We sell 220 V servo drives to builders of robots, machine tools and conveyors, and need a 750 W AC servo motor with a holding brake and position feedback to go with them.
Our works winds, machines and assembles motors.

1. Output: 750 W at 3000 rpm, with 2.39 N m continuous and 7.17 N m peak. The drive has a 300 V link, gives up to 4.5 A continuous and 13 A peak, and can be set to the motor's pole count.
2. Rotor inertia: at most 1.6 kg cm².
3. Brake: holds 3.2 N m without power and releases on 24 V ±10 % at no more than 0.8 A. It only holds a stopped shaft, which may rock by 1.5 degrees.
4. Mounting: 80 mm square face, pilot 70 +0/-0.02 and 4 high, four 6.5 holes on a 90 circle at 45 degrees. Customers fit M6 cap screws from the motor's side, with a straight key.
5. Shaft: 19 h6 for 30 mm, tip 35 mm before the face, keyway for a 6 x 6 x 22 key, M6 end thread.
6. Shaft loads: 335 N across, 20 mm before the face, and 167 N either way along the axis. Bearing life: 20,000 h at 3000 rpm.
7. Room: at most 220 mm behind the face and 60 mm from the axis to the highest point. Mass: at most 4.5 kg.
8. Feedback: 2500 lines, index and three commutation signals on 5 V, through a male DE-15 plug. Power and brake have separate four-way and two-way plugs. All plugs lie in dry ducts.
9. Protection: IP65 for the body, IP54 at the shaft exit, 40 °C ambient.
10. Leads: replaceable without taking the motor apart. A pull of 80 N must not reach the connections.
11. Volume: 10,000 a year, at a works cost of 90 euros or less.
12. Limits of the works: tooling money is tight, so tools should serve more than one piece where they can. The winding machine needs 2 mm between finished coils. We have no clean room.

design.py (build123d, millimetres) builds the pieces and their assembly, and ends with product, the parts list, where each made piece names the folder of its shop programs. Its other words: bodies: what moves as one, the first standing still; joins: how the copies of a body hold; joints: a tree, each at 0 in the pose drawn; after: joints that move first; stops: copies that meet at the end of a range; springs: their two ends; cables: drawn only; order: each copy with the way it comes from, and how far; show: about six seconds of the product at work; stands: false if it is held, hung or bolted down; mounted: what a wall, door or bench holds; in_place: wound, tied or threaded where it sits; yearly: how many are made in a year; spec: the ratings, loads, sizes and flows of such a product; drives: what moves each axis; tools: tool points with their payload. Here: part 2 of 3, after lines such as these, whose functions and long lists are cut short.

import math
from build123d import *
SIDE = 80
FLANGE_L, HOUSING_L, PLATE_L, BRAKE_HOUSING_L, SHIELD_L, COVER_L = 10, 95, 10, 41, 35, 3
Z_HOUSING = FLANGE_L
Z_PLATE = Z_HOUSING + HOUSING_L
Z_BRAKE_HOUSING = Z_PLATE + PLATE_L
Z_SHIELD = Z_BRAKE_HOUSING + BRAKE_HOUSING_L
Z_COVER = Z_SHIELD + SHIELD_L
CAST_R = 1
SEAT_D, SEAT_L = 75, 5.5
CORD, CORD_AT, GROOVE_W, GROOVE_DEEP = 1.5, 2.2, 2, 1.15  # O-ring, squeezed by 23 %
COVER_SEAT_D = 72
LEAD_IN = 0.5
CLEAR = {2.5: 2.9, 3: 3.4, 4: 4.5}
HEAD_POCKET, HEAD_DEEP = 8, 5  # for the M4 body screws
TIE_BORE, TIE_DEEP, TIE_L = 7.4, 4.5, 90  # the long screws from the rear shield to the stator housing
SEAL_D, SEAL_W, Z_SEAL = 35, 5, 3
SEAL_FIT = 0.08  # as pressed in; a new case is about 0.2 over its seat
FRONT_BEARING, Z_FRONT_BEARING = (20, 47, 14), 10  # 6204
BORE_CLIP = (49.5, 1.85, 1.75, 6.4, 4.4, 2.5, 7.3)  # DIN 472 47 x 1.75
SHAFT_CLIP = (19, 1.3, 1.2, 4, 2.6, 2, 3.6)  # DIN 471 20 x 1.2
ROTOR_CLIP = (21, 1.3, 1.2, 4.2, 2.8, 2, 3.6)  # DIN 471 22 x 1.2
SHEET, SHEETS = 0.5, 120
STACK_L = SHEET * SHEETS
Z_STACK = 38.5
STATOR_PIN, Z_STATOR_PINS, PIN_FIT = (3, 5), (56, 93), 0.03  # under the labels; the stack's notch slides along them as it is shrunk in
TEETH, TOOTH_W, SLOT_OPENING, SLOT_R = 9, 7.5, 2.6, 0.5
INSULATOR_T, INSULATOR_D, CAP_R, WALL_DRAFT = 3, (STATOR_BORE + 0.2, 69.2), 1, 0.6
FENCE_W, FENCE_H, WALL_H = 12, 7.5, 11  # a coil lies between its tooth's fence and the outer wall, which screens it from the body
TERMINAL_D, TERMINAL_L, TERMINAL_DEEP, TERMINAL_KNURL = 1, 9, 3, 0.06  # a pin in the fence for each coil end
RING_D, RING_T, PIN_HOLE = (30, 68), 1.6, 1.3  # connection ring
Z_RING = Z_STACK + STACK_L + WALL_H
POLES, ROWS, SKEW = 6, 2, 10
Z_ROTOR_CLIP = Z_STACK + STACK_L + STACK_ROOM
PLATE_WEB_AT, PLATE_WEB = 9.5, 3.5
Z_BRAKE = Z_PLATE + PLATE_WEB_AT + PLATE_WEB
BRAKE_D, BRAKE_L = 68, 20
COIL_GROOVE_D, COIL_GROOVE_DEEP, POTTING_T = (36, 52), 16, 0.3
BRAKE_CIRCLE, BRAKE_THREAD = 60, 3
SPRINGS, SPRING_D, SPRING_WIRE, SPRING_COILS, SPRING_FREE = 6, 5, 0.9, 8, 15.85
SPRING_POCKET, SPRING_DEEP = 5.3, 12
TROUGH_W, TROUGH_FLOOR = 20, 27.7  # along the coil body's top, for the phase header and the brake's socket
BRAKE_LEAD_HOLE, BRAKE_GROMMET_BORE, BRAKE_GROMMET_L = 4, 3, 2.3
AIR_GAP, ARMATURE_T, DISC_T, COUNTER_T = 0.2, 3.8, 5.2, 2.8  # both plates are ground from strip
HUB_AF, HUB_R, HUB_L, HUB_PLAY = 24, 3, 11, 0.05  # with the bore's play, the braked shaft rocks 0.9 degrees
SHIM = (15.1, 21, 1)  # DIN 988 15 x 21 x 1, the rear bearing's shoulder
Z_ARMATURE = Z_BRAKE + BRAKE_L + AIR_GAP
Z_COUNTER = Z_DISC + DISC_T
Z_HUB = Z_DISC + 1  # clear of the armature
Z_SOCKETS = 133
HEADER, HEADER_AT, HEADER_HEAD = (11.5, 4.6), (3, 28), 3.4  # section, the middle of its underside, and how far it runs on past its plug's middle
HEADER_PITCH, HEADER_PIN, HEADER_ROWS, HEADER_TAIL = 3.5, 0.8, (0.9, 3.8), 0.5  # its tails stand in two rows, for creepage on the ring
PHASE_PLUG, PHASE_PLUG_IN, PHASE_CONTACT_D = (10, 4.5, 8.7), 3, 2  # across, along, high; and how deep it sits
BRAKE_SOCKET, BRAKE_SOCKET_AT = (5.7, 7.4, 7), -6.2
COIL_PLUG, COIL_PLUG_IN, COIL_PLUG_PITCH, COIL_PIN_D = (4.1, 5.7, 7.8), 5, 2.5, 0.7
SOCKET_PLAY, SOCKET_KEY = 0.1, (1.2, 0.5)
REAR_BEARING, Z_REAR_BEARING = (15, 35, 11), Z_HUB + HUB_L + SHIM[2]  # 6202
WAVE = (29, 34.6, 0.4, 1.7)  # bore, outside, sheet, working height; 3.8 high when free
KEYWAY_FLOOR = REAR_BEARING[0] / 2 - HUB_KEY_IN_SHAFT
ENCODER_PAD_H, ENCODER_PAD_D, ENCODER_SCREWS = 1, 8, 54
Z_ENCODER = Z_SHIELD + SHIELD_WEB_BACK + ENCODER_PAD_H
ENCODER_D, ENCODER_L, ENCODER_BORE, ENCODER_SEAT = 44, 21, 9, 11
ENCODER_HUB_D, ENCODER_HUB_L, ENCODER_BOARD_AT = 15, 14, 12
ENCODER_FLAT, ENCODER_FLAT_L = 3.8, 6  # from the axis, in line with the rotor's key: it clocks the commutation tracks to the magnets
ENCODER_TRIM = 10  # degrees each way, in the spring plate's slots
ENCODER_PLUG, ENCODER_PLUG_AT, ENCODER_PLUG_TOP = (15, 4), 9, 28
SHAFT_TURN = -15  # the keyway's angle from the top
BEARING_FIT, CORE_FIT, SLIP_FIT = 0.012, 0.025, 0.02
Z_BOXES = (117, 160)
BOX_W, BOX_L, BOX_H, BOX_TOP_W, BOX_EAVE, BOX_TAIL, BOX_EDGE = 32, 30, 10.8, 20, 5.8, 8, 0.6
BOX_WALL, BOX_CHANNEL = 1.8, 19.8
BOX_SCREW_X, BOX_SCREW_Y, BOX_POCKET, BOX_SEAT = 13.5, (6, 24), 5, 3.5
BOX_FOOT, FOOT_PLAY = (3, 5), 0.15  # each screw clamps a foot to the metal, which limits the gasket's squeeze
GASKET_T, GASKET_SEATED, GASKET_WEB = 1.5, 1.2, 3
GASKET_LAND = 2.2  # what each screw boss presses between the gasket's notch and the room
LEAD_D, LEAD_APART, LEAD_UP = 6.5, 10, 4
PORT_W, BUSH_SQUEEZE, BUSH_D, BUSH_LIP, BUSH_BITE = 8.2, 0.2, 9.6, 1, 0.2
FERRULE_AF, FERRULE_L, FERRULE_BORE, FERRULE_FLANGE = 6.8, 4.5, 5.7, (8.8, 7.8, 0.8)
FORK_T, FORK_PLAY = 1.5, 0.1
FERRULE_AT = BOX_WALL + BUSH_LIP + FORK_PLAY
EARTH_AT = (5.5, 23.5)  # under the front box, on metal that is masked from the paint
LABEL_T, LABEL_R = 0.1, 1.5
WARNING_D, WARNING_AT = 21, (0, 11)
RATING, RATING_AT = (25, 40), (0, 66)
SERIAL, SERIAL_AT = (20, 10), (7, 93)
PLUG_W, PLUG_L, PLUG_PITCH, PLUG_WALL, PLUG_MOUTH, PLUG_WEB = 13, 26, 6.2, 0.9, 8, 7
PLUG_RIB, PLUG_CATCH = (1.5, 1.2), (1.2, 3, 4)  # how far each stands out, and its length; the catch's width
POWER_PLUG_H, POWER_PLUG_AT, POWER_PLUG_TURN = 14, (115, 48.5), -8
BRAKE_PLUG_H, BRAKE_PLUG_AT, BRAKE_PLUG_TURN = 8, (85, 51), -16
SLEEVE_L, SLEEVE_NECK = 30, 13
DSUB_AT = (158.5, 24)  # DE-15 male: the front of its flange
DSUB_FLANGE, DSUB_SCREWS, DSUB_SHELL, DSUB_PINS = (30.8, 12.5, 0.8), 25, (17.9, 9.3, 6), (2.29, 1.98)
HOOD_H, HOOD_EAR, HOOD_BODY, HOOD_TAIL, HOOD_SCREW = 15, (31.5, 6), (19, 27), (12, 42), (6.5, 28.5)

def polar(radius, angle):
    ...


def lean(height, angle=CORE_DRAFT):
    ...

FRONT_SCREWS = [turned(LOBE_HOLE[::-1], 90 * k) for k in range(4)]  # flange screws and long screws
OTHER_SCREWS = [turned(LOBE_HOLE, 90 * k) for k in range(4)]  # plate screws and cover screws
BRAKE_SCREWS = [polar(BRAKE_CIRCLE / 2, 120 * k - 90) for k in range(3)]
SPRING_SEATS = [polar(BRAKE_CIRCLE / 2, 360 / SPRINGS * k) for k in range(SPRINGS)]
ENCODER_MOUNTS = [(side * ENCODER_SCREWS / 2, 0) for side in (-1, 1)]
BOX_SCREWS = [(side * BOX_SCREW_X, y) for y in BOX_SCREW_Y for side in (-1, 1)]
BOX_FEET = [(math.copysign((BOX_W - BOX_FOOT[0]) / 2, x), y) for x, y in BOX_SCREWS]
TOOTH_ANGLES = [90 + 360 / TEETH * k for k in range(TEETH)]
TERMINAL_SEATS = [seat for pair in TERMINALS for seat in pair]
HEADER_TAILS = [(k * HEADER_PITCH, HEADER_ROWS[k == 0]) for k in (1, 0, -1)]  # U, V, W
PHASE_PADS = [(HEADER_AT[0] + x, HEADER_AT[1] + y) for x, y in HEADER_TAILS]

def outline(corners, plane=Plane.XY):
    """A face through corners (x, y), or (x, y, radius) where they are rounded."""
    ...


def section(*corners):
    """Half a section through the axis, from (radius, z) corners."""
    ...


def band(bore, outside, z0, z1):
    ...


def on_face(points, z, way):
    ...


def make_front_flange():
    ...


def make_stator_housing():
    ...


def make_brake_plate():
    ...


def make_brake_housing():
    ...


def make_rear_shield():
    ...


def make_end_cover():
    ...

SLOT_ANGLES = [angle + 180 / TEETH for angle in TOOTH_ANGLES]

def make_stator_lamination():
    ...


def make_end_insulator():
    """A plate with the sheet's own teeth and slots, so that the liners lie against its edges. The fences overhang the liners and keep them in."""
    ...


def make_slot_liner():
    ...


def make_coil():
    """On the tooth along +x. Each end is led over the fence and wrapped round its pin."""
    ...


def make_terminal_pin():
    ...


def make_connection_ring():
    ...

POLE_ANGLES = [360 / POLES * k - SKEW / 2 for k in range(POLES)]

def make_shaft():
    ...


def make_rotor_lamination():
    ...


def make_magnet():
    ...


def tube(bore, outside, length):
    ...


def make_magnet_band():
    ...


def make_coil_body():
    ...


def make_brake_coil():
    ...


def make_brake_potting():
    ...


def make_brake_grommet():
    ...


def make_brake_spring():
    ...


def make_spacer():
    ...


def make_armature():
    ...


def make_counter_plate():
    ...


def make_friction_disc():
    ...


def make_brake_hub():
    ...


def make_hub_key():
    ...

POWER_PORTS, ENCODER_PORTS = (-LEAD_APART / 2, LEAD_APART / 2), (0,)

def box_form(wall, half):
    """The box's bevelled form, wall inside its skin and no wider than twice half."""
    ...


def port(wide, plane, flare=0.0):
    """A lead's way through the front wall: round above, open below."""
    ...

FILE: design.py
def box_skin():
    with BuildPart() as skin:
        add(box_form(0, BOX_W / 2))
        for side in (-1, 0, 1):  # the front's upper edges are broken
            up = Vector(side * (BOX_H - BOX_EAVE), 0, (BOX_W - BOX_TOP_W) / 2).normalized()
            split(bisect_by=Plane((side * BOX_TOP_W / 2, BOX_EDGE + lean(BOX_H, 1), BOX_H), z_dir=up - Vector(0, 1, 0)), keep=Keep.BOTTOM)
        with BuildSketch(Plane.XY.offset(BOX_H)):
            with Locations(*[(x + math.copysign(BOX_POCKET / 2, x), y) for x, y in BOX_SCREWS]):
                SlotCenterToCenter(BOX_POCKET, BOX_POCKET + lean(BOX_H - BOX_SEAT, 0.6))
        extrude(amount=BOX_H - BOX_SEAT, dir=(0, 0, -1), taper=0.6, mode=Mode.SUBTRACT)
    return skin.part


def forks(ports):
    """Two ribs across the room, forked over each ferrule; between two ports a web ties them together."""
    wide, _, thick = FERRULE_FLANGE
    middle, roof = FERRULE_AT + FERRULE_L + thick / 2, BOX_H - BOX_WALL
    slit, relief = thick + 2 * FORK_PLAY, lean(roof, WALL_DRAFT)
    with BuildPart() as ribs:
        with BuildSketch(Plane.XY.offset(roof)):
            with Locations((0, middle)):
                with GridLocations(1, slit + FORK_T, 1, 2):
                    Rectangle(BOX_CHANNEL + BOX_WALL, FORK_T)
                if len(ports) > 1:
                    Rectangle(LEAD_APART - wide - FORK_PLAY, slit + FORK_T)
        extrude(amount=roof, dir=(0, 0, -1), taper=WALL_DRAFT)
        half, crown = (FERRULE_AF + FORK_PLAY) / 2, LEAD_UP + (FERRULE_AF + FORK_PLAY) / math.sqrt(3)
        shoulder = crown - lean(half, 30)
        for x in ports:
            extrude(outline([(x - half - relief, 0), (x + half + relief, 0), (x + half, shoulder), (x, crown), (x - half, shoulder)], Plane.XZ.offset(-middle)),
                    amount=slit + FORK_T, both=True, mode=Mode.SUBTRACT)
    return ribs.part


def outlet_box(ports):
    boss = BOX_SCREW_Y[0] + BOX_FOOT[1] / 2 + FOOT_PLAY + GASKET_LAND
    with BuildPart() as box:
        add(box_skin())
        with BuildPart(mode=Mode.SUBTRACT):
            add(box_form(BOX_WALL, BOX_W / 2 - BOX_WALL))
            with BuildSketch(Plane.XY.offset(BOX_H)):  # the screw bosses stay
                with Locations(*[(side * BOX_W / 2, y) for side in (-1, 1) for y in (0, BOX_L)]):
                    RectangleRounded(BOX_W - BOX_CHANNEL + 2 * lean(BOX_H - BOX_WALL, 0.6), 2 * boss, 2)
            extrude(amount=BOX_H + 1, dir=(0, 0, -1), taper=0.6, mode=Mode.SUBTRACT)
            add(forks(ports), mode=Mode.SUBTRACT)
        with BuildSketch():
            with Locations(*BOX_FEET):
                RectangleRounded(*BOX_FOOT, CAST_R / 2)
        extrude(amount=-GASKET_SEATED)
        with Locations(*BOX_SCREWS):
            Hole(CLEAR[2.5] / 2)
        for x in ports:
            extrude(port(PORT_W, Plane((x, -1, 0), (1, 0, 0), (0, -1, 0)), lean(LEAD_UP, 1)), amount=BOX_WALL + 1.5, dir=(0, 1, 0), mode=Mode.SUBTRACT)
    return box.part


def make_power_box():
    return outlet_box(POWER_PORTS)


def make_encoder_box():
    return outlet_box(ENCODER_PORTS)


def make_box_gasket():
    with BuildPart() as gasket:
        with BuildSketch():
            with Locations((0, BOX_L / 2)):
                RectangleRounded(BOX_W, BOX_L, CAST_R)
                RectangleRounded(2 * BOX_SCREW_X - 3 * GASKET_WEB, BOX_L - 2 * GASKET_WEB, CAST_R, mode=Mode.SUBTRACT)
            with Locations(*BOX_FEET):  # notches for the feet and screws
                RectangleRounded(BOX_W - 2 * BOX_SCREW_X, BOX_FOOT[1] + 2 * FOOT_PLAY, CAST_R, mode=Mode.SUBTRACT)
        extrude(amount=GASKET_T)
    return gasket.part


def make_lead_bush():
    """Along z from its outer lip; y is up from the box's underside."""
    with BuildPart() as bush:
        extrude(port(PORT_W + 2 * BUSH_SQUEEZE, Plane.XY), amount=BOX_WALL + 2 * BUSH_LIP, dir=(0, 0, 1))
        for z in (0, BUSH_LIP + BOX_WALL):
            extrude(port(BUSH_D, Plane.XY.offset(z)), amount=BUSH_LIP, dir=(0, 0, 1))
        with Locations((0, LEAD_UP)):
            Hole((LEAD_D - BUSH_BITE) / 2)
    return bush.part


def make_lead_ferrule():
    """As crimped."""
    wide, high, thick = FERRULE_FLANGE
    with BuildPart() as ferrule:
        with BuildSketch():
            RegularPolygon(FERRULE_AF / 2, 6, major_radius=False, rotation=90)
        extrude(amount=FERRULE_L)
        with BuildSketch(Plane.XY.offset(FERRULE_L)):
            RectangleRounded(wide, high, 1)
        extrude(amount=thick)
        Hole(FERRULE_BORE / 2)
    return ferrule.part


def label(size):
    with BuildPart() as film:
        with BuildSketch():
            RectangleRounded(*size, LABEL_R)
        extrude(amount=LABEL_T)
    return film.part


def make_rating_label():
    return label(RATING)


def make_serial_label():
    return label(SERIAL)


def make_warning_label():
    with BuildPart() as film:
        with BuildSketch():
            Circle(WARNING_D / 2)
        extrude(amount=LABEL_T)
    return film.part


# ---------------------------------------------------------------- bought parts

def cap_screw(d, length):
    """ISO 4762."""
    head, key = {2.5: (4.5, 2), 3: (5.5, 2.5), 4: (7, 3)}[d]
    with BuildPart() as screw:
        revolve(section((0, -length), (0.38 * d, -length), (d / 2, 0.12 * d - length), (d / 2, 0), (head / 2, 0),
                        (head / 2, 0.9 * d), (0.45 * head, d), (0, d)), Axis.Z)
        with BuildSketch(Plane.XY.offset(d)):
            RegularPolygon(key / 2, 6, major_radius=False)
        extrude(amount=-0.55 * d, mode=Mode.SUBTRACT)
    return screw.part


def sunk_screw(d, length):
    """ISO 10642."""
    with BuildPart() as screw:
        revolve(section((0, -length), (0.4 * d, -length), (d / 2, 0.1 * d - length), (d / 2, -0.62 * d), (1.12 * d, 0), (0, 0)), Axis.Z)
        with BuildSketch():
            RegularPolygon({3: 2, 4: 2.5}[d] / 2, 6, major_radius=False)
        extrude(amount=-0.44 * d, mode=Mode.SUBTRACT)
    return screw.part


def pan_screw(d, length):
    """ISO 7045."""
    with BuildPart() as screw:
        revolve(section((0, -length), (0.38 * d, -length), (d / 2, 0.12 * d - length), (d / 2, 0), (0.93 * d, 0),
                        (0.93 * d, 0.8 * d, 0.45 * d), (0, 0.8 * d)), Axis.Z)
        with BuildSketch(Plane.XY.offset(0.8 * d)):
            Rectangle(d, d / 5)
            Rectangle(d / 5, d)
        extrude(amount=-0.45 * d, mode=Mode.SUBTRACT)
    return screw.part


def make_stator_pin():
    """ISO 2338."""
    with BuildPart() as pin:
        Cylinder(STATOR_PIN[0] / 2, STATOR_PIN[1], align=(Align.CENTER, Align.CENTER, Align.MIN))
        chamfer(pin.edges().filter_by(GeomType.CIRCLE), 0.3)
    return pin.part


def bearing_ring(size, outer):
    """One ring of a sealed ball bearing; the outer one carries the seals and the balls, which run in the inner one's groove."""
    bore, outside, wide = size
    land, rim, edge = (bore + 0.32 * (outside - bore)) / 2, outside / 2 - 0.12 * (outside - bore), 0.6
    half = [(land + 0.1, 0.3), (rim, 0.3), (rim, 0), (outside / 2 - edge, 0), (outside / 2, edge)] if outer else [(land, 0), (bore / 2 + edge, 0), (bore / 2, edge)]
    with BuildPart() as ring:
        revolve(section(*half, *[(r, wide - z) for r, z in half[::-1]]), Axis.Z)
        with Locations((0, 0, wide / 2)):
            Torus((bore + outside) / 4, 0.15 * (outside - bore) + (0 if outer else 0.03), mode=Mode.ADD if outer else Mode.SUBTRACT)
    return ring.part


def o_ring(seat):
    with BuildPart() as ring:
        Torus(seat / 2 - CORD / 3, CORD / 2)
    return ring.part


def make_seal_case():
    r = (SEAL_D + SEAL_FIT) / 2
    with BuildPart() as case:
        revolve(section((FRONT_BEARING[0] / 2 + 0.8, 0), (r, 0, 0.5), (r, SEAL_W), (r - 0.6, SEAL_W), (r - 0.6, 0.6), (FRONT_BEARING[0] / 2 + 0.8, 0.6)), Axis.Z)
    return case.part


def make_seal_lip():
    r = FRONT_BEARING[0] / 2
    with BuildPart() as lip:
        revolve(section((r + 0.3, 0), (r + 0.8, 0), (r + 0.8, 0.6), (r + 4, 0.6), (r + 4, 1.4), (r + 1.6, 1.4), (r + 2.2, 4.4), (r + 0.9, 4.4),
                        (r, 3.5), (r + 0.6, 1.4)), Axis.Z)
    return lip.part


def make_bore_circlip():
    groove, _, thick, lug, back, hole, gap = BORE_CLIP
    outer = groove / 2
    reach, across = outer - lug + hole, gap / 2 + hole
    turn = math.asin(across / reach)
    with BuildPart() as ring:
        with BuildSketch() as flat:
            Circle(outer + back)
            with Locations((0, -0.2 * back)):
                Circle(outer - 0.8 * back, mode=Mode.SUBTRACT)
            with Locations(Location((0, 0, 0), (0, 0, math.degrees(turn)))):
                with Locations((-gap / 4, -outer)):
                    Rectangle(2 * hole + gap / 2, 2 * lug)
            mirror(about=Plane.YZ)
            Circle(outer, mode=Mode.INTERSECT)
            Rectangle(gap, 2 * outer, align=(Align.CENTER, Align.MAX), mode=Mode.SUBTRACT)
            fillet(flat.vertices(), 0.2 * back)
            with Locations(*[(side * across, -reach * math.cos(turn)) for side in (-1, 1)]):
                Circle(hole / 2, mode=Mode.SUBTRACT)
        extrude(amount=thick)
    return ring.part


def outer_circlip(size):
    groove, _, thick, lug, back, hole, gap = size
    inner, across = groove / 2, gap / 2 + hole
    with BuildPart() as ring:
        with BuildSketch() as flat:
            with Locations((0, 0.2 * back)):
                Circle(inner + 0.8 * back)
            with Locations((-across, -0.6 * inner), (across, -0.6 * inner)):
                Rectangle(2 * hole, inner + lug, align=(Align.CENTER, Align.MAX))
            Circle(inner + lug, mode=Mode.INTERSECT)
            Circle(inner, mode=Mode.SUBTRACT)
            Rectangle(gap, inner + 2 * lug, align=(Align.CENTER, Align.MAX), mode=Mode.SUBTRACT)
            fillet(flat.vertices(), 0.15 * back)
            down = math.sqrt((inner + lug - hole) ** 2 - across**2)
            with Locations((-across, -down), (across, -down)):
                Circle(hole / 2, mode=Mode.SUBTRACT)
        extrude(amount=thick)
    return ring.part


def make_shaft_circlip():
    return outer_circlip(SHAFT_CLIP)


def make_rotor_circlip():
    return outer_circlip(ROTOR_CLIP)


def make_wave_washer():
    bore, outside, thick, high = WAVE
    wave = (high - thick) / 2
    rims = [Edge.make_spline([(*polar(d / 2, a), wave + polar(wave, 3 * a)[0]) for a in range(0, 360, 10)], periodic=True) for d in (bore, outside)]
    with BuildPart() as washer:
        extrude(Face.make_surface_from_curves(*rims), amount=thick, dir=(0, 0, 1))
    return washer.part


LUG_T, LUG_BARREL, LUG_REACH = 0.75, 3.3, 9
EARTH_WASHER = (3.6, 6.2, 0.8)


def make_earth_lug():
    with BuildPart() as lug:
        with BuildSketch():
            Circle(2.85)
            Rectangle(4.8, 2.8, align=(Align.MIN, Align.CENTER))
            Circle(1.6, mode=Mode.SUBTRACT)
        extrude(amount=LUG_T)
        with BuildSketch(Plane.YZ.offset(LUG_REACH)):
            with Locations((0, LUG_BARREL / 2)):
                Circle(LUG_BARREL / 2)
                Circle(LUG_BARREL / 2 - LUG_T, mode=Mode.SUBTRACT)
        extrude(amount=-4.8)
    return lug.part


def make_earth_washer():
    """DIN 127 B, pressed flat."""
    bore, outside, thick = EARTH_WASHER
    with BuildPart() as washer:
        revolve(band(bore, outside, 0, thick), Axis.Z)
        with Locations(Location((outside / 2, 0, thick / 2), (30, 0, 0))):
            Box(outside / 2, 0.25, 4 * thick, mode=Mode.SUBTRACT)
    return washer.part


def make_encoder_base():
    """With its own bearings, light source, socket and spring plate."""
    r, way = ENCODER_D / 2, ENCODER_HUB_D / 2 + 0.05
    with BuildPart() as base:
        with BuildSketch():
            SlotCenterToCenter(ENCODER_SCREWS, 7)
            Circle(r - 4)
            Circle(r - 10, mode=Mode.SUBTRACT)
            for wide, mode in ((7, Mode.ADD), (CLEAR[3], Mode.SUBTRACT)):
                for turn in (0, 180):
                    SlotArc(CenterArc((0, 0), ENCODER_SCREWS / 2, turn - ENCODER_TRIM, 2 * ENCODER_TRIM, mode=Mode.PRIVATE), wide, mode=mode)
        extrude(amount=0.4)
        revolve(section((way, 0.4), (r - 6, 0.4), (r - 6, 1.5), (r, 1.5), (r, ENCODER_BOARD_AT), (r - 0.6, ENCODER_BOARD_AT),
                        (r - 0.6, ENCODER_BOARD_AT + 2), (r - 1, ENCODER_BOARD_AT + 2), (r - 1, ENCODER_BOARD_AT), (r - 2, ENCODER_BOARD_AT), (r - 2, 7), (way, 7)), Axis.Z)
        with Locations((0, r, ENCODER_PLUG_AT)):
            Box(ENCODER_PLUG[0] + 2, 7, ENCODER_PLUG[1] + 2)
            with Locations((0, 1.5, 0)):
                Box(ENCODER_PLUG[0] + 0.1, 4, ENCODER_PLUG[1] + 0.1, mode=Mode.SUBTRACT)
                with Locations((4, 0, -ENCODER_PLUG[1] / 2)):
                    Box(1.6, 4, 1.2, mode=Mode.SUBTRACT)  # key
    return base.part


def make_encoder_disc():
    """The glass disc on its blind hollow shaft."""
    hub, bore = ENCODER_HUB_D / 2, ENCODER_BORE / 2
    with BuildPart() as disc:
        revolve(section((bore + LEAD_IN, 0.5), (hub, 0.5), (hub, 7.1), (hub + 3, 7.1), (hub + 3, 9), (18, 9), (18, 10), (hub, 10), (hub, ENCODER_HUB_L),
                        (CLEAR[3] / 2, ENCODER_HUB_L), (CLEAR[3] / 2, ENCODER_SEAT), (bore, ENCODER_SEAT), (bore, 1)), Axis.Z)
        flat, start = ENCODER_FLAT + SLIP_FIT, ENCODER_SEAT - ENCODER_FLAT_L + LEAD_IN
        extrude(outline([(bore, start), (bore, ENCODER_SEAT), (flat, ENCODER_SEAT), (flat, start + bore - flat)], Plane.YZ), amount=bore, both=True)
    return disc.part


def make_encoder_board():
    with BuildPart() as board:
        revolve(band(ENCODER_HUB_D + 1, ENCODER_D - 2, 0, RING_T), Axis.Z)
        with BuildSketch(Plane.XY.offset(RING_T)):  # comparators and line drivers
            with PolarLocations(14, 4, 45):
                Rectangle(4, 10)
        extrude(amount=1.5)
        with Locations((0, -15, 0)):
            Box(8, 6, 1.5, align=(Align.CENTER, Align.CENTER, Align.MAX))
    return board.part


def make_encoder_cap():
    r, high = ENCODER_D / 2, ENCODER_L - ENCODER_BOARD_AT
    with BuildPart() as cap:
        revolve(section((r - 0.6, 0), (r, 0), (r, high, 1.5), (4, high), (4, high - 1), (r - 1, high - 1), (r - 1, 2), (r - 0.6, 2)), Axis.Z)
    return cap.part


def make_encoder_plug():
    with BuildPart() as plug:
        with BuildSketch():
            Rectangle(*ENCODER_PLUG)
            with Locations((-4, -ENCODER_PLUG[1] / 2)):
                Rectangle(1.4, 1)
        extrude(amount=ENCODER_PLUG_TOP - ENCODER_D / 2 + 0.5)
    return plug.part


def plug_section(size, play=0.0):
    """An inner plug, or its socket's well, seen from above: a rib on one side is its key."""
    with BuildSketch() as shape:
        Rectangle(size[0] + play, size[1] + play)
        with Locations((size[0] / 4, size[1] / 2)):
            Rectangle(SOCKET_KEY[0] + play, 2 * SOCKET_KEY[1] + play)
    return shape.sketch


PHASE_WAYS = [(k * HEADER_PITCH, 0) for k in (-1, 0, 1)]  # U, V, W
COIL_WAYS = [(0, side * COIL_PLUG_PITCH / 2) for side in (-1, 1)]


def inner_plug(size, places, hole, deep):
    """From its nose up."""
    with BuildPart() as plug:
        extrude(plug_section(size), amount=size[2])
        with Locations(*on_face(places, 0, -1)):
            Hole(hole / 2, deep)
    return plug.part


def header_pin(row):
    """A square pin: through the ring in its row, along the header's floor, and up into the well."""
    half, floor, mouth, crank = HEADER_PIN / 2, HEADER_ROWS[0], Z_SOCKETS - Z_RING - RING_T, 2 * HEADER_PIN
    runs = [((row, -RING_T - HEADER_TAIL + half), (row, crank)), ((floor, crank), (row, crank)), ((floor, crank), (floor, mouth)),
            ((floor, mouth), (HEADER[1] - HEADER_PIN, mouth))]
    with BuildPart() as pin:
        with BuildSketch(Plane.YZ):
            for (y0, z0), (y1, z1) in runs:
                with Locations(((y0 + y1) / 2, (z0 + z1) / 2)):
                    Rectangle(y1 - y0 + HEADER_PIN, z1 - z0 + HEADER_PIN)
        extrude(amount=half, both=True)
    return pin.part


def make_phase_header():
    """From the ring's face, along z, to its well under the wire slot; y is up from its underside."""
    (wide, high), mouth = HEADER, Z_SOCKETS - Z_RING - RING_T
    pins = [Pos(x, 0, 0) * header_pin(row) for x, row in HEADER_TAILS]
    with BuildPart() as header:
        with BuildSketch():
            RectangleRounded(wide, high, 1, align=(Align.CENTER, Align.MIN))
        extrude(amount=mouth + HEADER_HEAD)
        chamfer(header.edges().group_by(Axis.Z)[-1], LEAD_IN)
        with BuildSketch(Plane((0, high, mouth), (-1, 0, 0), (0, 1, 0))):
            add(plug_section(PHASE_PLUG, SOCKET_PLAY))
        extrude(amount=-PHASE_PLUG_IN, mode=Mode.SUBTRACT)
        add(pins, mode=Mode.SUBTRACT)
    return header.part


def make_phase_plug():
    return inner_plug(PHASE_PLUG, PHASE_WAYS, PHASE_CONTACT_D, PHASE_PLUG[2])


def make_phase_plug_contact():
    with BuildPart() as contact:
        Cylinder(PHASE_CONTACT_D / 2, PHASE_PLUG[2], align=(Align.CENTER, Align.CENTER, Align.MIN))
        Box(HEADER_PIN, HEADER_PIN, PHASE_PLUG_IN, align=(Align.CENTER, Align.CENTER, Align.MIN), mode=Mode.SUBTRACT)
    return contact.part


def make_brake_socket():
    # Its two pins are drawn as part of it, and so are its plug's contacts
    with BuildPart() as socket:
        Box(*BRAKE_SOCKET, align=(Align.CENTER, Align.CENTER, Align.MIN))
        with BuildSketch(Plane.XY.offset(BRAKE_SOCKET[2] - COIL_PLUG_IN)):
            add(plug_section(COIL_PLUG, SOCKET_PLAY))
        extrude(amount=COIL_PLUG_IN, mode=Mode.SUBTRACT)
        with BuildSketch(Plane.XY.offset(BRAKE_SOCKET[2] - COIL_PLUG_IN)):
            with Locations(*COIL_WAYS):
                Circle(COIL_PIN_D / 2)
        extrude(amount=COIL_PLUG_IN - LEAD_IN)
    return socket.part


def make_brake_coil_plug():
    return inner_plug(COIL_PLUG, COIL_WAYS, COIL_PIN_D, COIL_PLUG_IN)


def ways(rows):
    return [(x * PLUG_PITCH / 2, z * PLUG_PITCH / 2) for z in ((-1, 1) if rows == 2 else (0,)) for x in (-1, 1)]


def plug_housing(high, rows):
    """Along -y from its rear face, about its middle."""
    with BuildPart() as plug:
        for start, long, wall, mode in ((0, PLUG_L, 0, Mode.ADD), (PLUG_L - PLUG_MOUTH, PLUG_MOUTH, PLUG_WALL, Mode.SUBTRACT),
                                        (0, PLUG_L - PLUG_MOUTH - PLUG_WEB, PLUG_WALL, Mode.SUBTRACT)):
            x, z = PLUG_W / 2 - wall, high / 2 - wall
            corners = [(-x, -z, 0.6), (x, -z, 0.6), (x, z, 1.6 * rows - wall / 2), (-x, z, 0.6)]  # the round corner is its key
            extrude(outline(corners, Plane.XZ.offset(start)), amount=long, mode=mode)
        with BuildSketch(Plane.XZ):
            with Locations(*ways(rows)):
                Circle(1.3)
        extrude(amount=PLUG_L, mode=Mode.SUBTRACT)
        with Locations(*[(side * (PLUG_W + PLUG_RIB[0]) / 2, -PLUG_L / 2) for side in (-1, 1)]):
            Box(*PLUG_RIB, high / 2)
        out, long, wide = PLUG_CATCH
        extrude(outline([(-PLUG_W / 2, long - PLUG_L), (-PLUG_W / 2, -PLUG_L), (-PLUG_W / 2 - out, 2 * out - PLUG_L), (-PLUG_W / 2 - out, long - PLUG_L)]),
                amount=wide / 2, both=True)
    return plug.part


def make_plug_contact():
    with BuildPart() as pin:
        revolve(section((0, 0), (1.3, 0), (1.3, PLUG_WEB), (1, PLUG_WEB), (1, PLUG_WEB + 6, 0.8), (0, PLUG_WEB + 6)), Axis.Z)
    return pin.part


def sleeve(neck, outside):
    """Heat-shrink over the end of a jacket and the cores that leave it; z runs from the plug."""
    jacket = LEAD_D / 2
    with BuildPart() as shrunk:
        revolve(section((neck / 2 - 0.5, 0), (neck / 2, 0), (neck / 2, SLEEVE_NECK - 1), (outside / 2, SLEEVE_NECK + 1), (outside / 2, SLEEVE_L - 2),
                        (jacket + 0.3, SLEEVE_L), (jacket, SLEEVE_L), (jacket, SLEEVE_NECK + 1), (neck / 2 - 0.5, SLEEVE_NECK - 1)), Axis.Z)
    return shrunk.part


def dee(wide, high, r, y):
    """The D-sub's keyed outline, on a plane that looks toward its mating side."""
    less = lean(high, 10)
    return outline([(-wide / 2 + less, -high / 2, r), (wide / 2 - less, -high / 2, r), (wide / 2, high / 2, r), (-wide / 2, high / 2, r)], Plane.XZ.offset(-y))


PIN_PLACES = [((k - 2 + shift) * DSUB_PINS[0], row * DSUB_PINS[1]) for row, shift in ((1, 0.25), (0, -0.25), (-1, 0.25)) for k in range(5)]


def make_dsub_shell():
    wide, high, deep = DSUB_SHELL
    with BuildPart() as shell:
        with BuildSketch(Plane.XZ):
            RectangleRounded(*DSUB_FLANGE[:2], 1)
            with Locations((-DSUB_SCREWS / 2, 0), (DSUB_SCREWS / 2, 0)):
                Circle(1.5, mode=Mode.SUBTRACT)
        extrude(amount=-DSUB_FLANGE[2])
        extrude(dee(wide + 1, high, 2.7, 0), amount=deep)
        extrude(dee(wide, high - 1, 2.2, DSUB_FLANGE[2]), amount=deep + DSUB_FLANGE[2], mode=Mode.SUBTRACT)
    return shell.part


def make_dsub_insert():
    wide, high, deep = DSUB_SHELL
    with BuildPart() as insert:
        extrude(dee(wide, high - 1, 2.2, 4), amount=deep + 3.9)
        extrude(dee(wide - 0.6, high - 1.6, 1.9, -1), amount=deep, mode=Mode.SUBTRACT)
    return insert.part


def make_dsub_pin():
    with BuildPart() as pin:
        revolve(section((0, 0), (0.38, 0), (0.38, 4.5, 0.3), (0, 4.5)), Axis.Z)
    return pin.part


def make_hood_half():
    """The upper half, on the hood's middle plane; the lower one is the same, turned over."""
    (ear, ear_end), (body, body_end), (tail, end), start, top = HOOD_EAR, HOOD_BODY, HOOD_TAIL, DSUB_FLANGE[2], HOOD_H / 2
    side = [(ear / 2, start), (ear / 2, ear_end, 1), (body / 2, ear_end, 0.3), (body / 2, body_end), (tail / 2, end, 1)]
    room = [(body / 2 - 0.8, start), (body / 2 - 0.8, 20), (3.5, 25), (3.5, end - 3)]
    with BuildPart() as hood:
        extrude(outline([*side, *[(-x, *rest) for x, *rest in side[::-1]]]), amount=top)
        split(bisect_by=Plane((0, body_end, top), z_dir=(0, 1.5, end - body_end)), keep=Keep.BOTTOM)
        extrude(outline([*room, *[(-x, y) for x, y in room[::-1]]]), amount=top - 2.5, mode=Mode.SUBTRACT)
        with Locations((0, start, top)):
            Box(8, 2, top - DSUB_FLANGE[1] / 2, align=(Align.CENTER, Align.MAX, Align.MAX))  # the lip over the flange
        with BuildSketch(Plane.XY.offset(top)):
            with Locations((0, 19.5)):
                with GridLocations(1, 2, 1, 5):
                    Rectangle(body - 2, 0.9)
        extrude(amount=-0.5, mode=Mode.SUBTRACT)  # grip
        with BuildSketch(Plane.XY.offset(top)):
            with Locations((HOOD_SCREW[0] + 2, HOOD_SCREW[1])):
                SlotCenterToCenter(4, 5.2)
            with Locations((-HOOD_SCREW[0], HOOD_SCREW[1]), (-HOOD_SCREW[0] - 2, HOOD_SCREW[1])):
                RegularPolygon(2.55, 6, major_radius=False)
        extrude(amount=-3, mode=Mode.SUBTRACT)
        with Locations(HOOD_SCREW, (-HOOD_SCREW[0], HOOD_SCREW[1])):
            Hole(1.3)
        for y, long, places, d in ((end, 4, [(0, 0)], LEAD_D), (ear_end, ear_end, [(-DSUB_SCREWS / 2, 0), (DSUB_SCREWS / 2, 0)], 3)):
            with BuildSketch(Plane.XZ.offset(-y)):
                with Locations(*places):
                    Circle(d / 2)
            extrude(amount=long, mode=Mode.SUBTRACT)
    return hood.part


def make_hood_nut():
    with BuildPart() as nut:
        with BuildSketch():
            RegularPolygon(2.5, 6, major_radius=False)
            Circle(1.25, mode=Mode.SUBTRACT)
        extrude(amount=2)
    return nut.part


# ---------------------------------------------------------------- places

MOTOR = Location(Plane((0, 0, SIDE / 2), (-1, 0, 0), (0, 1, 0)))
FLIP = Rot(0, 180, 0)
ROW, TURNED_OVER = SHEETS // ROWS, Pos(0, 0, SHEET) * FLIP
BOX_Z = SIDE + GASKET_SEATED
LEAD_Z = BOX_Z + LEAD_UP
PORTS = [(x, y) for y, xs in zip(Z_BOXES, (POWER_PORTS, ENCODER_PORTS)) for x in xs]  # power, brake, encoder
REARWARD = Rot(-90, 0, 0) * Rot(0, 0, 180)
POWER_PLUG = Location((*POWER_PLUG_AT, POWER_PLUG_H / 2), POWER_PLUG_TURN)
BRAKE_PLUG = Location((*BRAKE_PLUG_AT, BRAKE_PLUG_H / 2), BRAKE_PLUG_TURN)
POWER_SLEEVE = POWER_PLUG * Pos(0, 1, 0) * Rot(0, 0, 3) * Rot(-90 + 17, 0, 0)
BRAKE_SLEEVE = BRAKE_PLUG * Pos(0, 1, 0) * Rot(0, 0, 11) * Rot(-90 + 20, 0, 0)
DSUB = Location((*DSUB_AT, HOOD_H / 2))
PHASE_SEAT = Pos(-HEADER_AT[0], Z_SOCKETS, SIDE / 2 + HEADER_AT[1] + HEADER[1] - PHASE_PLUG_IN)
SOCKET_SEAT = Pos(-BRAKE_SOCKET_AT, Z_SOCKETS, SIDE / 2 + TROUGH_FLOOR)
COIL_PLUG_SEAT = SOCKET_SEAT * Pos(0, 0, BRAKE_SOCKET[2] - COIL_PLUG_IN)
EARTH_SEAT = Pos(EARTH_AT[0], Z_BOXES[0] + EARTH_AT[1], SIDE)
O_RINGS = [FLANGE_L + CORD_AT, Z_PLATE - CORD_AT, Z_BRAKE_HOUSING + CORD_AT, Z_SHIELD - CORD_AT]


def at(z, point=(0, 0), turn=0):
    """A place on the motor: station, point across the axis, and turn about it."""
    return MOTOR * Location((*point, z), turn)


def on_shaft(z, turn=0):
    return at(z, turn=turn - SHAFT_TURN)


if __name__ == "__main__":
    stator_sheet, rotor_sheet, insulator, liner, coil = make_stator_lamination(), make_rotor_lamination(), make_end_insulator(), make_slot_liner(), make_coil()
    magnet, spring, spacer, body_seal, gasket, bush = make_magnet(), make_brake_spring(), make_spacer(), o_ring(SEAT_D), make_box_gasket(), make_lead_bush()
    ferrule, contact, dsub_pin, hood, hood_nut = make_lead_ferrule(), make_plug_contact(), make_dsub_pin(), make_hood_half(), make_hood_nut()
    body_screw, tie_screw, brake_screw, box_screw = cap_screw(4, 16), cap_screw(4, TIE_L), cap_screw(BRAKE_THREAD, 20), cap_screw(2.5, 8)
    plate_screw, cover_screw, mount_screw = sunk_screw(BRAKE_THREAD, 10), sunk_screw(3, 10), pan_screw(3, 6)
    hood_screw, jack_screw, stator_pin = pan_screw(2.5, 11.5), pan_screw(2.8, 10), make_stator_pin()
    terminal_pin, outer_pin, phase_contact = make_terminal_pin(), header_pin(HEADER_ROWS[0]), make_phase_plug_contact()
    assembly = Compound(children=[
        at(0) * make_front_flange(),  # Front flange-1
        at(Z_HOUSING) * make_stator_housing(),  # Stator housing-1
        at(Z_PLATE) * make_brake_plate(),  # Brake plate-1
        at(Z_BRAKE_HOUSING) * make_brake_housing(),  # Brake housing-1
        at(Z_SHIELD) * make_rear_shield(),  # Rear shield-1
        at(Z_COVER) * make_end_cover(),  # End cover-1
        *[at(z) * body_seal for z in O_RINGS],  # Body O-ring
        at(Z_COVER - CORD_AT) * o_ring(COVER_SEAT_D),  # Cover O-ring-1
        *[at(HEAD_DEEP, p) * FLIP * body_screw for p in FRONT_SCREWS],  # Body screw
        *[at(Z_PLATE + HEAD_DEEP, p) * FLIP * body_screw for p in OTHER_SCREWS],  # Body screw
        *[at(Z_COVER - TIE_DEEP, p) * tie_screw for p in FRONT_SCREWS],  # Tie screw
        *[at(Z_COVER + COVER_L, p) * cover_screw for p in OTHER_SCREWS],  # Cover screw
        *[at(Z_STACK + k * SHEET) * stator_sheet for k in range(SHEETS)],  # Stator lamination
        *[Pos(0, z, SIDE - STATOR_PIN[1]) * stator_pin for z in Z_STATOR_PINS],  # Stator pin
        at(Z_STACK) * FLIP * insulator,  # End insulator-1
        at(Z_STACK + STACK_L) * insulator,  # End insulator-2
        *[at(Z_STACK, turn=angle) * liner for angle in SLOT_ANGLES],  # Slot liner
        *[at(Z_STACK, turn=angle) * coil for angle in TOOTH_ANGLES],  # Stator coil
        *[at(Z_STACK + STACK_L + FENCE_H - TERMINAL_DEEP, p) * terminal_pin for p in TERMINAL_SEATS],  # Terminal pin
        at(Z_RING) * make_connection_ring(),  # Connection ring-1
        at(Z_RING + RING_T, HEADER_AT) * make_phase_header(),  # Phase header-1
        *[at(Z_RING + RING_T, (x, HEADER_AT[1])) * outer_pin for x, y in PHASE_PADS[::2]],  # Phase header pin
        at(Z_RING + RING_T, HEADER_AT) * header_pin(HEADER_ROWS[1]),  # Phase header middle pin-1
        PHASE_SEAT * make_phase_plug(),  # Phase plug-1
        *[PHASE_SEAT * Pos(*way, 0) * phase_contact for way in PHASE_WAYS],  # Phase plug contact
        on_shaft(0) * make_shaft(),  # Shaft-1
        *[on_shaft(Z_STACK + k * SHEET) * (TURNED_OVER if k >= ROW else Pos()) * rotor_sheet for k in range(SHEETS)],  # Rotor lamination
        *[on_shaft(Z_STACK + row * STACK_L / ROWS, SKEW * row + angle) * magnet for row in range(ROWS) for angle in POLE_ANGLES],  # Magnet
        on_shaft(Z_STACK) * make_magnet_band(),  # Magnet band-1
        on_shaft(Z_ROTOR_CLIP) * make_rotor_circlip(),  # Rotor circlip-1
        at(Z_SEAL) * make_seal_case(),  # Shaft seal case-1
        at(Z_SEAL) * make_seal_lip(),  # Shaft seal lip-1
        at(Z_FRONT_BEARING) * bearing_ring(FRONT_BEARING, True),  # Front bearing outer ring-1
        on_shaft(Z_FRONT_BEARING) * bearing_ring(FRONT_BEARING, False),  # Front bearing inner ring-1
        at(Z_FRONT_BEARING + FRONT_BEARING[2]) * make_bore_circlip(),  # Bore circlip-1
        on_shaft(Z_FRONT_BEARING - SHAFT_CLIP[2]) * make_shaft_circlip(),  # Shaft circlip-1
        at(Z_REAR_BEARING) * bearing_ring(REAR_BEARING, True),  # Rear bearing outer ring-1

        on_shaft(Z_REAR_BEARING) * bearing_ring(REAR_BEARING, False),  # Rear bearing inner ring-1
        at(Z_REAR_BEARING + REAR_BEARING[2]) * make_wave_washer(),  # Wave washer-1
        at(Z_BRAKE) * make_coil_body(),  # Coil body-1
        at(Z_BRAKE + BRAKE_L - COIL_GROOVE_DEEP) * make_brake_coil(),  # Brake coil-1
        at(Z_BRAKE) * make_brake_potting(),  # Brake potting-1
        SOCKET_SEAT * Pos(0, 0, -BRAKE_GROMMET_L) * make_brake_grommet(),  # Brake grommet-1
        SOCKET_SEAT * make_brake_socket(),  # Brake socket-1
        COIL_PLUG_SEAT * make_brake_coil_plug(),  # Brake coil plug-1
        *[at(Z_BRAKE + BRAKE_L - SPRING_DEEP, p) * spring for p in SPRING_SEATS],  # Brake spring
        *[at(Z_BRAKE + BRAKE_L, p) * spacer for p in BRAKE_SCREWS],  # Spacer
        at(Z_ARMATURE) * make_armature(),  # Armature-1
        on_shaft(Z_COUNTER) * FLIP * make_friction_disc(),  # Friction disc-1
        at(Z_COUNTER) * make_counter_plate(),  # Counter plate-1
        *[at(Z_COUNTER + COUNTER_T, p) * brake_screw for p in BRAKE_SCREWS],  # Counter plate screw
        *[at(Z_PLATE + PLATE_WEB_AT, p) * FLIP * plate_screw for p in BRAKE_SCREWS],  # Coil body screw
        on_shaft(Z_HUB) * make_brake_hub(),  # Brake hub-1
        on_shaft(Z_HUB + HUB_L / 2) * Location(Plane((0, KEYWAY_FLOOR, 0), (0, 0, 1), (0, 1, 0))) * make_hub_key(),  # Hub key-1
        on_shaft(Z_HUB + HUB_L) * tube(*SHIM),  # Shim ring-1
        at(Z_ENCODER) * make_encoder_base(),  # Encoder base-1
        on_shaft(Z_ENCODER) * make_encoder_disc(),  # Encoder disc-1
        at(Z_ENCODER + ENCODER_BOARD_AT) * make_encoder_board(),  # Encoder board-1
        at(Z_ENCODER + ENCODER_BOARD_AT) * make_encoder_cap(),  # Encoder cap-1
        on_shaft(Z_ENCODER + ENCODER_HUB_L) * cap_screw(3, 10),  # Encoder hub screw-1
        *[at(Z_ENCODER + 0.4, p) * mount_screw for p in ENCODER_MOUNTS],  # Encoder mount screw
        Pos(0, Z_ENCODER + ENCODER_PLUG_AT, (SIDE + ENCODER_D) / 2 - 0.5) * make_encoder_plug(),  # Encoder plug-1
        EARTH_SEAT * Rot(0, 0, 180) * make_earth_lug(),  # Earth lug-1
        EARTH_SEAT * Pos(0, 0, LUG_T) * make_earth_washer(),  # Earth washer-1
        EARTH_SEAT * Pos(0, 0, LUG_T + EARTH_WASHER[2]) * pan_screw(3, 5),  # Earth screw-1
        *[Pos(0, y, SIDE) * gasket for y in Z_BOXES],  # Box gasket
        Pos(0, Z_BOXES[0], BOX_Z) * make_power_box(),  # Power box-1
        Pos(0, Z_BOXES[1], BOX_Z) * make_encoder_box(),  # Encoder box-1
        *[Pos(x, start + y, BOX_Z + BOX_SEAT) * box_screw for start in Z_BOXES for x, y in BOX_SCREWS],  # Box screw
        *[Pos(x, y - BUSH_LIP, BOX_Z) * REARWARD * bush for x, y in PORTS],  # Lead bush
        *[Pos(x, y + FERRULE_AT, LEAD_Z) * REARWARD * ferrule for x, y in PORTS],  # Lead ferrule
        Pos(*WARNING_AT, SIDE) * make_warning_label(),  # Warning label-1
        Pos(*RATING_AT, SIDE) * make_rating_label(),  # Rating label-1
        Pos(*SERIAL_AT, SIDE) * make_serial_label(),  # Serial label-1
        POWER_PLUG * plug_housing(POWER_PLUG_H, 2),  # Power plug-1
        BRAKE_PLUG * plug_housing(BRAKE_PLUG_H, 1),  # Brake plug-1
        *[plug * Pos(x, PLUG_MOUTH + PLUG_WEB - PLUG_L, z) * Rot(90, 0, 0) * contact for plug, rows in ((POWER_PLUG, 2), (BRAKE_PLUG, 1)) for x, z in ways(rows)],  # Plug contact
        POWER_SLEEVE * sleeve(7.2, 8.5),  # Power sleeve-1
        BRAKE_SLEEVE * sleeve(5.2, 7.5),  # Brake sleeve-1
        DSUB * make_dsub_shell(),  # D-sub shell-1
        DSUB * make_dsub_insert(),  # D-sub insert-1
        *[DSUB * Pos(x, -1, z) * Rot(90, 0, 0) * dsub_pin for x, z in PIN_PLACES],  # D-sub pin
        *[DSUB * Rot(0, turn, 0) * hood for turn in (0, 180)],  # D-sub hood half
        *[DSUB * Rot(0, turn, 0) * Pos(*HOOD_SCREW, HOOD_H / 2 - 3) * hood_screw for turn in (0, 180)],  # D-sub hood screw
        *[DSUB * Rot(0, turn, 0) * Pos(-HOOD_SCREW[0], HOOD_SCREW[1], HOOD_H / 2 - 3) * hood_nut for turn in (0, 180)],  # D-sub hood nut
        *[DSUB * Pos(side * DSUB_SCREWS / 2, HOOD_EAR[1], 0) * Rot(-90, 0, 0) * jack_screw for side in (-1, 1)],  # D-sub jack screw
    ])


# ---------------------------------------------------------------- wiring

CORE_WIRE, BRAKE_WIRE, PAIRS_D = 1.8, 1.4, 4  # 0.75 mm2, 0.35 mm2, and the encoder's seven pairs as one bundle
COIL_TAIL = 0.5  # the brake coil's ends, sleeved
JACKET_END = FERRULE_AT + FERRULE_L + FERRULE_FLANGE[2] + FORK_PLAY + FORK_T
POWER_WAY = [(-5.5, 102, 91), (-8.5, 95.5, 103), (-12, 98, 115.5), (-14, 110, 126.5), (-12, 128, 132), (-6, 145.5, 131), (4, 159.5, 122),
             (21, 171.5, 103.5), (41, 179, 82.5), (56, 177.5, 65.5), (70.5, 168.5, 51), (87.5, 152, 41), (106.5, 126, 32.5), (117, 102.5, 24)]
BRAKE_WAY = [(2.5, 96, 90.5), (2, 78.5, 101.5), (7.5, 67.5, 114), (18, 62.5, 127), (32.5, 63.5, 136), (47.5, 71.5, 139.5), (60.5, 85, 137.5),
             (70.5, 105.5, 128.5), (80.5, 127, 113.5), (88.5, 139, 98.5), (93, 142, 82.5), (92.5, 137.5, 66.5), (89, 123.5, 47.5), (87, 100, 27)]
ENCODER_WAY = [(-1.5, 144.5, 94.5), (-6, 129, 102), (-4, 110.5, 101.5), (7, 97.5, 107), (22, 95, 117), (37.5, 104, 120.5), (47, 123.5, 116.5),
               (56.5, 150, 105.5), (76.5, 172.5, 91), (95.5, 182.5, 76.5), (112.5, 179, 61), (129, 160, 44.5), (148, 128.5, 26), (156, 101, 12.5)]
REAR, FRONT, UP, DOWN = (0, 1, 0), (0, -1, 0), (0, 0, 1), (0, 0, -1)


def spot(place, *point):
    return tuple((place * Pos(*point)).position)


def cable(d, finish, *stops):
    """Each stop is a point, or a point and a direction; without one the cable runs through it on a circle with its neighbours."""
    points = [Vector(stop[0] if len(stop) == 2 else stop) for stop in stops]
    through = []
    for k, stop in enumerate(stops):
        if len(stop) == 2:
            way = Vector(stop[1])
        else:
            before, after = points[k] - points[k - 1], points[k + 1] - points[k]
            way = before / before.length**2 + after / after.length**2
        through.append(["frame", [round(v, 2) for v in points[k]], [round(v, 3) for v in way.normalized()]])
    return {"d": d, "finish": finish, "through": through}


def lead(port_at, way, *end):
    x, y = port_at
    return cable(LEAD_D, "black rubber", ((x, y + JACKET_END, LEAD_Z), FRONT), ((x, y, LEAD_Z), FRONT), *way, *end)


def into(sleeve_at, *alongs, offset=(0, 0)):
    return [(spot(sleeve_at, *offset, along), tuple(-sleeve_at.z_axis.direction)) for along in alongs]


def plug_cores(plug, sleeve_at, rows, d, colours):
    inward = tuple(-plug.y_axis.direction)
    return [cable(d, colour, *into(sleeve_at, SLEEVE_NECK + 1, 2, offset=(x * (d + 0.1) / PLUG_PITCH, -z * (d + 0.1) / PLUG_PITCH)),
                  (spot(plug, x, PLUG_MOUTH + PLUG_WEB - PLUG_L, z), inward)) for (x, z), colour in zip(ways(rows), colours)]


def from_jacket(port_at, d, across, up):
    """Where a core leaves its jacket, by its side of the lead's middle."""
    lay = (d + 0.1) / 2
    return (port_at[0] + across * lay, port_at[1] + JACKET_END, LEAD_Z + up * lay), REAR


def phase_lead(across, up, way, colour):
    return cable(CORE_WIRE, colour, from_jacket(PORTS[0], CORE_WIRE, across, up), (spot(PHASE_SEAT, *way, PHASE_PLUG[2]), DOWN))


def earth_lead():
    """It loops round the phases with more slack than they have, so that it is the last to be pulled."""
    mouth, bend, high, inward = -LUG_REACH, 3 * CORE_WIRE, LUG_BARREL / 2, (1, 0, 0)
    return cable(CORE_WIRE, "green plastic", from_jacket(PORTS[0], CORE_WIRE, -1, 1), (spot(EARTH_SEAT, mouth - bend, -bend, high + CORE_WIRE), (0, 1, -0.4)),
                 (spot(EARTH_SEAT, mouth, 0, high), inward), (spot(EARTH_SEAT, mouth + 4, 0, high), inward))


def brake_leads(side, way, colour):
    """A core from the brake lead to its plug, and the coil's end from the socket down through the grommet."""
    under = (0, side * COIL_TAIL)
    coil = math.sqrt((COIL_GROOVE_D[1] / 2 - POTTING_T) ** 2 - BRAKE_SOCKET_AT**2) - TROUGH_FLOOR
    return [cable(BRAKE_WIRE, colour, from_jacket(PORTS[1], BRAKE_WIRE, 0, side), (spot(COIL_PLUG_SEAT, *way, COIL_PLUG[2]), DOWN)),
            cable(COIL_TAIL, colour, (spot(SOCKET_SEAT, *under, 0), DOWN), (spot(SOCKET_SEAT, *under, coil), DOWN))]


def copies(name, count, first=1):
    return [f"{name}-{k}" for k in range(first, first + count)]


def made(folder, material, finish, **more):
    return {"folder": folder, "material": material, "finish": finish, **more}


def bought(name, material, finish, grams, **more):
    return {"bought": name, "material": material, "finish": finish, "grams": grams, **more}


def put(names, way=None, travel=0):
    names = [names] if isinstance(names, str) else list(names)
    return {"put": names, "from": list(way), "travel": travel} if way else {"put": names}


BLACK = "#232326 paint"
# Clearance class C3, as the press fits take up all of a normal bearing's clearance
BEARING_6204 = "deep-groove ball bearing 6204-2RS C3, 20 x 47 x 14"
BEARING_6202 = "deep-groove ball bearing 6202-2RS C3, 15 x 35 x 11"
SEAL = "rotary shaft seal 20 x 35 x 5, type B, steel case, NBR"
ENCODER = "hollow-shaft incremental encoder 44 mm, bore 9, 2500 lines, ABZ + UVW 6 poles, 5 V 0.2 A line driver, spring plate"
DSUB_PLUG = "D-sub plug DE-15 male, solder cups, with plated hood and 4-40 jack screws"
PHASE_HEADER = "keyed right-angle header on a stand-off, 3 ways, 3.5 mm pitch, staggered tails, 400 V 12 A"
PHASE_CONNECTOR = "keyed crimp plug, 3 ways, 3.5 mm pitch, 400 V 12 A"
STATOR_SHEETS, ROTOR_SHEETS = copies("Stator lamination", SHEETS), copies("Rotor lamination", SHEETS)
COILS, LINERS, MAGNETS = copies("Stator coil", TEETH), copies("Slot liner", TEETH), copies("Magnet", POLES * ROWS)
BRAKE_SPRINGS, SPACERS, STATOR_PINS = copies("Brake spring", SPRINGS), copies("Spacer", 3), copies("Stator pin", len(Z_STATOR_PINS))
TERMINAL_PINS, HEADER_PINS = copies("Terminal pin", len(TERMINAL_SEATS)), [*copies("Phase header pin", 2), "Phase header middle pin-1"]

product = {
    "name": "AC servo motor 750 W, 80 mm flange, with holding brake",
    "yearly": 10000,
    "pieces": {
        "Front flange": made("front_flange", "aluminium A380", "aluminium"),
        "Stator housing": made("stator_housing", "aluminium 6063-T6", BLACK),
        "Brake plate": made("brake_plate", "aluminium A380", BLACK),
        "Brake housing": made("brake_housing", "aluminium 6063-T6", BLACK),
        "Rear shield": made("rear_shield", "aluminium A380", BLACK),
        "End cover": made("end_cover", "aluminium A380", BLACK),
        "Shaft": made("shaft", "alloy steel 42CrMo4", "ground steel"),
        "Stator lamination": made("stator_lamination", "electrical steel M400-50A", "grey steel"),
        "Rotor lamination": made("rotor_lamination", "electrical steel M400-50A", "grey steel"),
        "End insulator": made("end_insulator", "PBT-GF30 V0", "#e6dcc0 plastic"),
        "Connection ring": made("connection_ring", "FR4", "green board"),
        "Coil body": made("coil_body", "mild steel S235", "zinc steel"),
        "Armature": made("armature", "steel DC01", "phosphated steel"),
        "Counter plate": made("counter_plate", "steel DC01", "phosphated steel"),
        "Friction disc": made("friction_disc", "bakelite", "#5a4636 plastic"),  # a fibre-filled phenolic lining, friction 0.35
        "Brake hub": made("brake_hub", "sintered steel", "blackened steel"),
        "Brake spring": made("brake_spring", "spring steel", "spring steel"),
        "Spacer": made("spacer", "free-cutting steel 11SMnPb30", "zinc steel"),
        "Power box": made("power_box", "PA6-GF30 V0", "#1e1e20 plastic"),
        "Encoder box": made("encoder_box", "PA6-GF30 V0", "#1e1e20 plastic"),
        "Box gasket": made("box_gasket", "rubber NBR", "black rubber"),
        "Lead bush": made("lead_bush", "rubber NBR", "black rubber"),
        "Warning label": made("warning_label", "PET", "#f4502e plastic"),
        "Rating label": made("rating_label", "PET", "#d9d9de plastic"),
        "Serial label": made("serial_label", "PET", "white plastic"),
        # The maker buys wire, tape and resin, and winds or pours them itself
        "Stator coil": bought("enamelled copper wire 0.75 mm, class F, coil of 51 turns, 3.9 A", "copper", "copper", 33),
        "Terminal pin": bought("knurled solder pin 1 x 9", "brass, tinned", "tin", 0.06),
        "Phase header": bought(PHASE_HEADER, "PA6", "white plastic", 1.3),
        "Phase header pin": bought(PHASE_HEADER, "brass, tinned", "tin", 0.15),
        "Phase header middle pin": bought(PHASE_HEADER, "brass, tinned", "tin", 0.17),
        "Phase plug": bought(PHASE_CONNECTOR, "PA6", "white plastic", 0.4),
        "Phase plug contact": bought(PHASE_CONNECTOR, "brass, tinned", "tin", 0.2),
        "Stator pin": {"bought": f"ISO2338 {STATOR_PIN[0]}x{STATOR_PIN[1]}"},
        "Slot liner": bought("formed slot liner, aramid-polyester laminate 0.25 mm, class F", "aramid paper", "#efe6c8 plastic", 0.65),
        "Magnet": bought("NdFeB arc magnet N42SH 17 x 30 x 3.5, nickel-plated", "neodymium", "nickel", 11.2),
        "Magnet band": bought("glass-fibre banding tape 0.2 mm, epoxy B-stage", "glass fibre", "#d8cf9a plastic", 3),
        "Brake coil": bought("self-bonding copper wire 0.28 mm, taped coil of 1060 turns, 41 ohm, 24 V 14 W", "copper", "copper", 83),
        "Brake potting": bought("epoxy potting resin, class F", "epoxy resin", "black plastic", 2.9),
        "Brake grommet": bought("silicone sleeving 3 x 4, as a lead grommet", "silicone", "white rubber", 0.02),
        "Brake socket": bought("keyed top-entry header, 2 ways, 2.5 mm pitch, 3 A", "PA6", "white plastic", 0.25),
        "Brake coil plug": bought("keyed crimp plug, 2 ways, 2.5 mm pitch, 3 A", "PA6", "white plastic", 0.2),
        "Front bearing outer ring": {"bought": BEARING_6204, "material": "steel", "finish": "bright steel"},
        "Front bearing inner ring": {"bought": BEARING_6204, "material": "steel", "finish": "bright steel"},
        "Rear bearing outer ring": {"bought": BEARING_6202, "material": "steel", "finish": "bright steel"},
        "Rear bearing inner ring": {"bought": BEARING_6202, "material": "steel", "finish": "bright steel"},
        "Shaft seal case": bought(SEAL, "steel", "bright steel", 5),
        "Shaft seal lip": bought(SEAL, "rubber NBR", "black rubber", 1),
        "Bore circlip": bought("bore circlip DIN 472 47 x 1.75, groove 49.5 x 1.85", "spring steel", "blackened spring steel", 6.5, flexible=True),
        "Shaft circlip": bought("shaft circlip DIN 471 20 x 1.2, groove 19 x 1.3", "spring steel", "blackened spring steel", 1.3, flexible=True),
        "Rotor circlip": bought("shaft circlip DIN 471 22 x 1.2, groove 21 x 1.3", "spring steel", "blackened spring steel", 1.5, flexible=True),
        "Shim ring": bought("shim ring 15 x 21 x 1, steel, DIN 988", "steel", "bright steel", 1.3),
        "Wave washer": bought("wave spring washer for bearing 6202, 34.6 x 29 x 0.4, 60 N", "spring steel", "bright steel", 0.9, flexible=True),
        "Hub key": bought("parallel key DIN6885 A 5 x 5 x 10, steel C45", "steel C45", "bright steel", 1.7),
        "Body O-ring": {"bought": "ORING 72.5x1.5", "material": "rubber NBR"},
        "Cover O-ring": {"bought": "ORING 69.5x1.5", "material": "rubber NBR"},
        # All screws but the earth screw are set with thread-locking adhesive, which has no join of its own
        "Body screw": {"bought": "ISO4762 M4x16", "finish": "blackened steel"},
        "Tie screw": {"bought": f"ISO4762 M4x{TIE_L}", "finish": "blackened steel"},
        "Cover screw": {"bought": "ISO10642 M3x10", "finish": "blackened steel"},
        "Counter plate screw": {"bought": f"ISO4762 M{BRAKE_THREAD}x20"},
        "Coil body screw": {"bought": f"ISO10642 M{BRAKE_THREAD}x10"},
        "Box screw": {"bought": "ISO4762 M2.5x8", "finish": "blackened steel"},
        "Earth screw": {"bought": "ISO7045 M3x5"},
        "Encoder hub screw": {"bought": "ISO4762 M3x10"},
        "Encoder mount screw": {"bought": "ISO7045 M3x6"},
        "Earth lug": bought("bare crimp ring terminal M3, 0.5-1.5 mm2", "copper, tinned", "tin", 0.4),
        "Earth washer": bought("spring lock washer M3, DIN 127 B, 3.1 x 6.2 x 0.8", "zinc steel", "zinc steel", 0.114),
        "Encoder base": bought(ENCODER, "aluminium", "aluminium", 45),
        "Encoder disc": bought(ENCODER, "steel and glass", "bright steel", 15),
        "Encoder board": bought(ENCODER, "FR4", "green board", 6),
        "Encoder cap": bought(ENCODER, "PC", "black plastic", 3),
        "Encoder plug": bought("keyed crimp plug, 15 ways, 1 mm pitch, 1 A", "PA6", "white plastic", 0.5),
        "Lead ferrule": bought("flanged hexagon crimp ferrule for 6.5 mm cable, cable clamp for strain relief, 100 N", "brass, tinned", "tin", 0.8),
        "Power plug": bought("plug housing H66L6-04P, 4 ways, 300 V", "PA6", "#efe6e0 plastic", 3),
        "Brake plug": bought("plug housing H66L6-02P, 2 ways, 300 V", "PA6", "#efe6e0 plastic", 1.8),
        "Plug contact": bought("crimp pin contact T66L6-B, 0.35-1.5 mm2, 12 A", "brass, tinned", "tin", 0.3),
        "Power sleeve": bought("heat-shrink sleeve 9.5 x 30", "polyolefin", "black rubber", 0.5),
        "Brake sleeve": bought("heat-shrink sleeve 8 x 30", "polyolefin", "black rubber", 0.4),
        "D-sub shell": bought(DSUB_PLUG, "steel", "nickel", 3),
        "D-sub insert": bought(DSUB_PLUG, "PBT", "black plastic", 1.5),
        "D-sub pin": bought(DSUB_PLUG, "brass", "gold", 0.017),
        "D-sub hood half": bought(DSUB_PLUG, "ABS, plated", "#d6d2dc paint", 3.5),
        "D-sub hood screw": bought(DSUB_PLUG, "steel", "nickel", 0.6),
        "D-sub hood nut": bought(DSUB_PLUG, "steel", "nickel", 0.3),
        "D-sub jack screw": bought(DSUB_PLUG, "steel", "nickel", 0.7),
    },
    "bodies": {
        "frame": ["Stator housing-1"],
        "rotor": ["Shaft-1", *ROTOR_SHEETS, *MAGNETS, "Magnet band-1", "Front bearing inner ring-1", "Rear bearing inner ring-1", "Shaft circlip-1",
                  "Rotor circlip-1", "Hub key-1", "Brake hub-1", "Shim ring-1", "Encoder disc-1", "Encoder hub screw-1",
                  "Friction disc-1"],  # the disc turns with its hub and also floats along it by the air gap
        "armature": ["Armature-1"],
    },
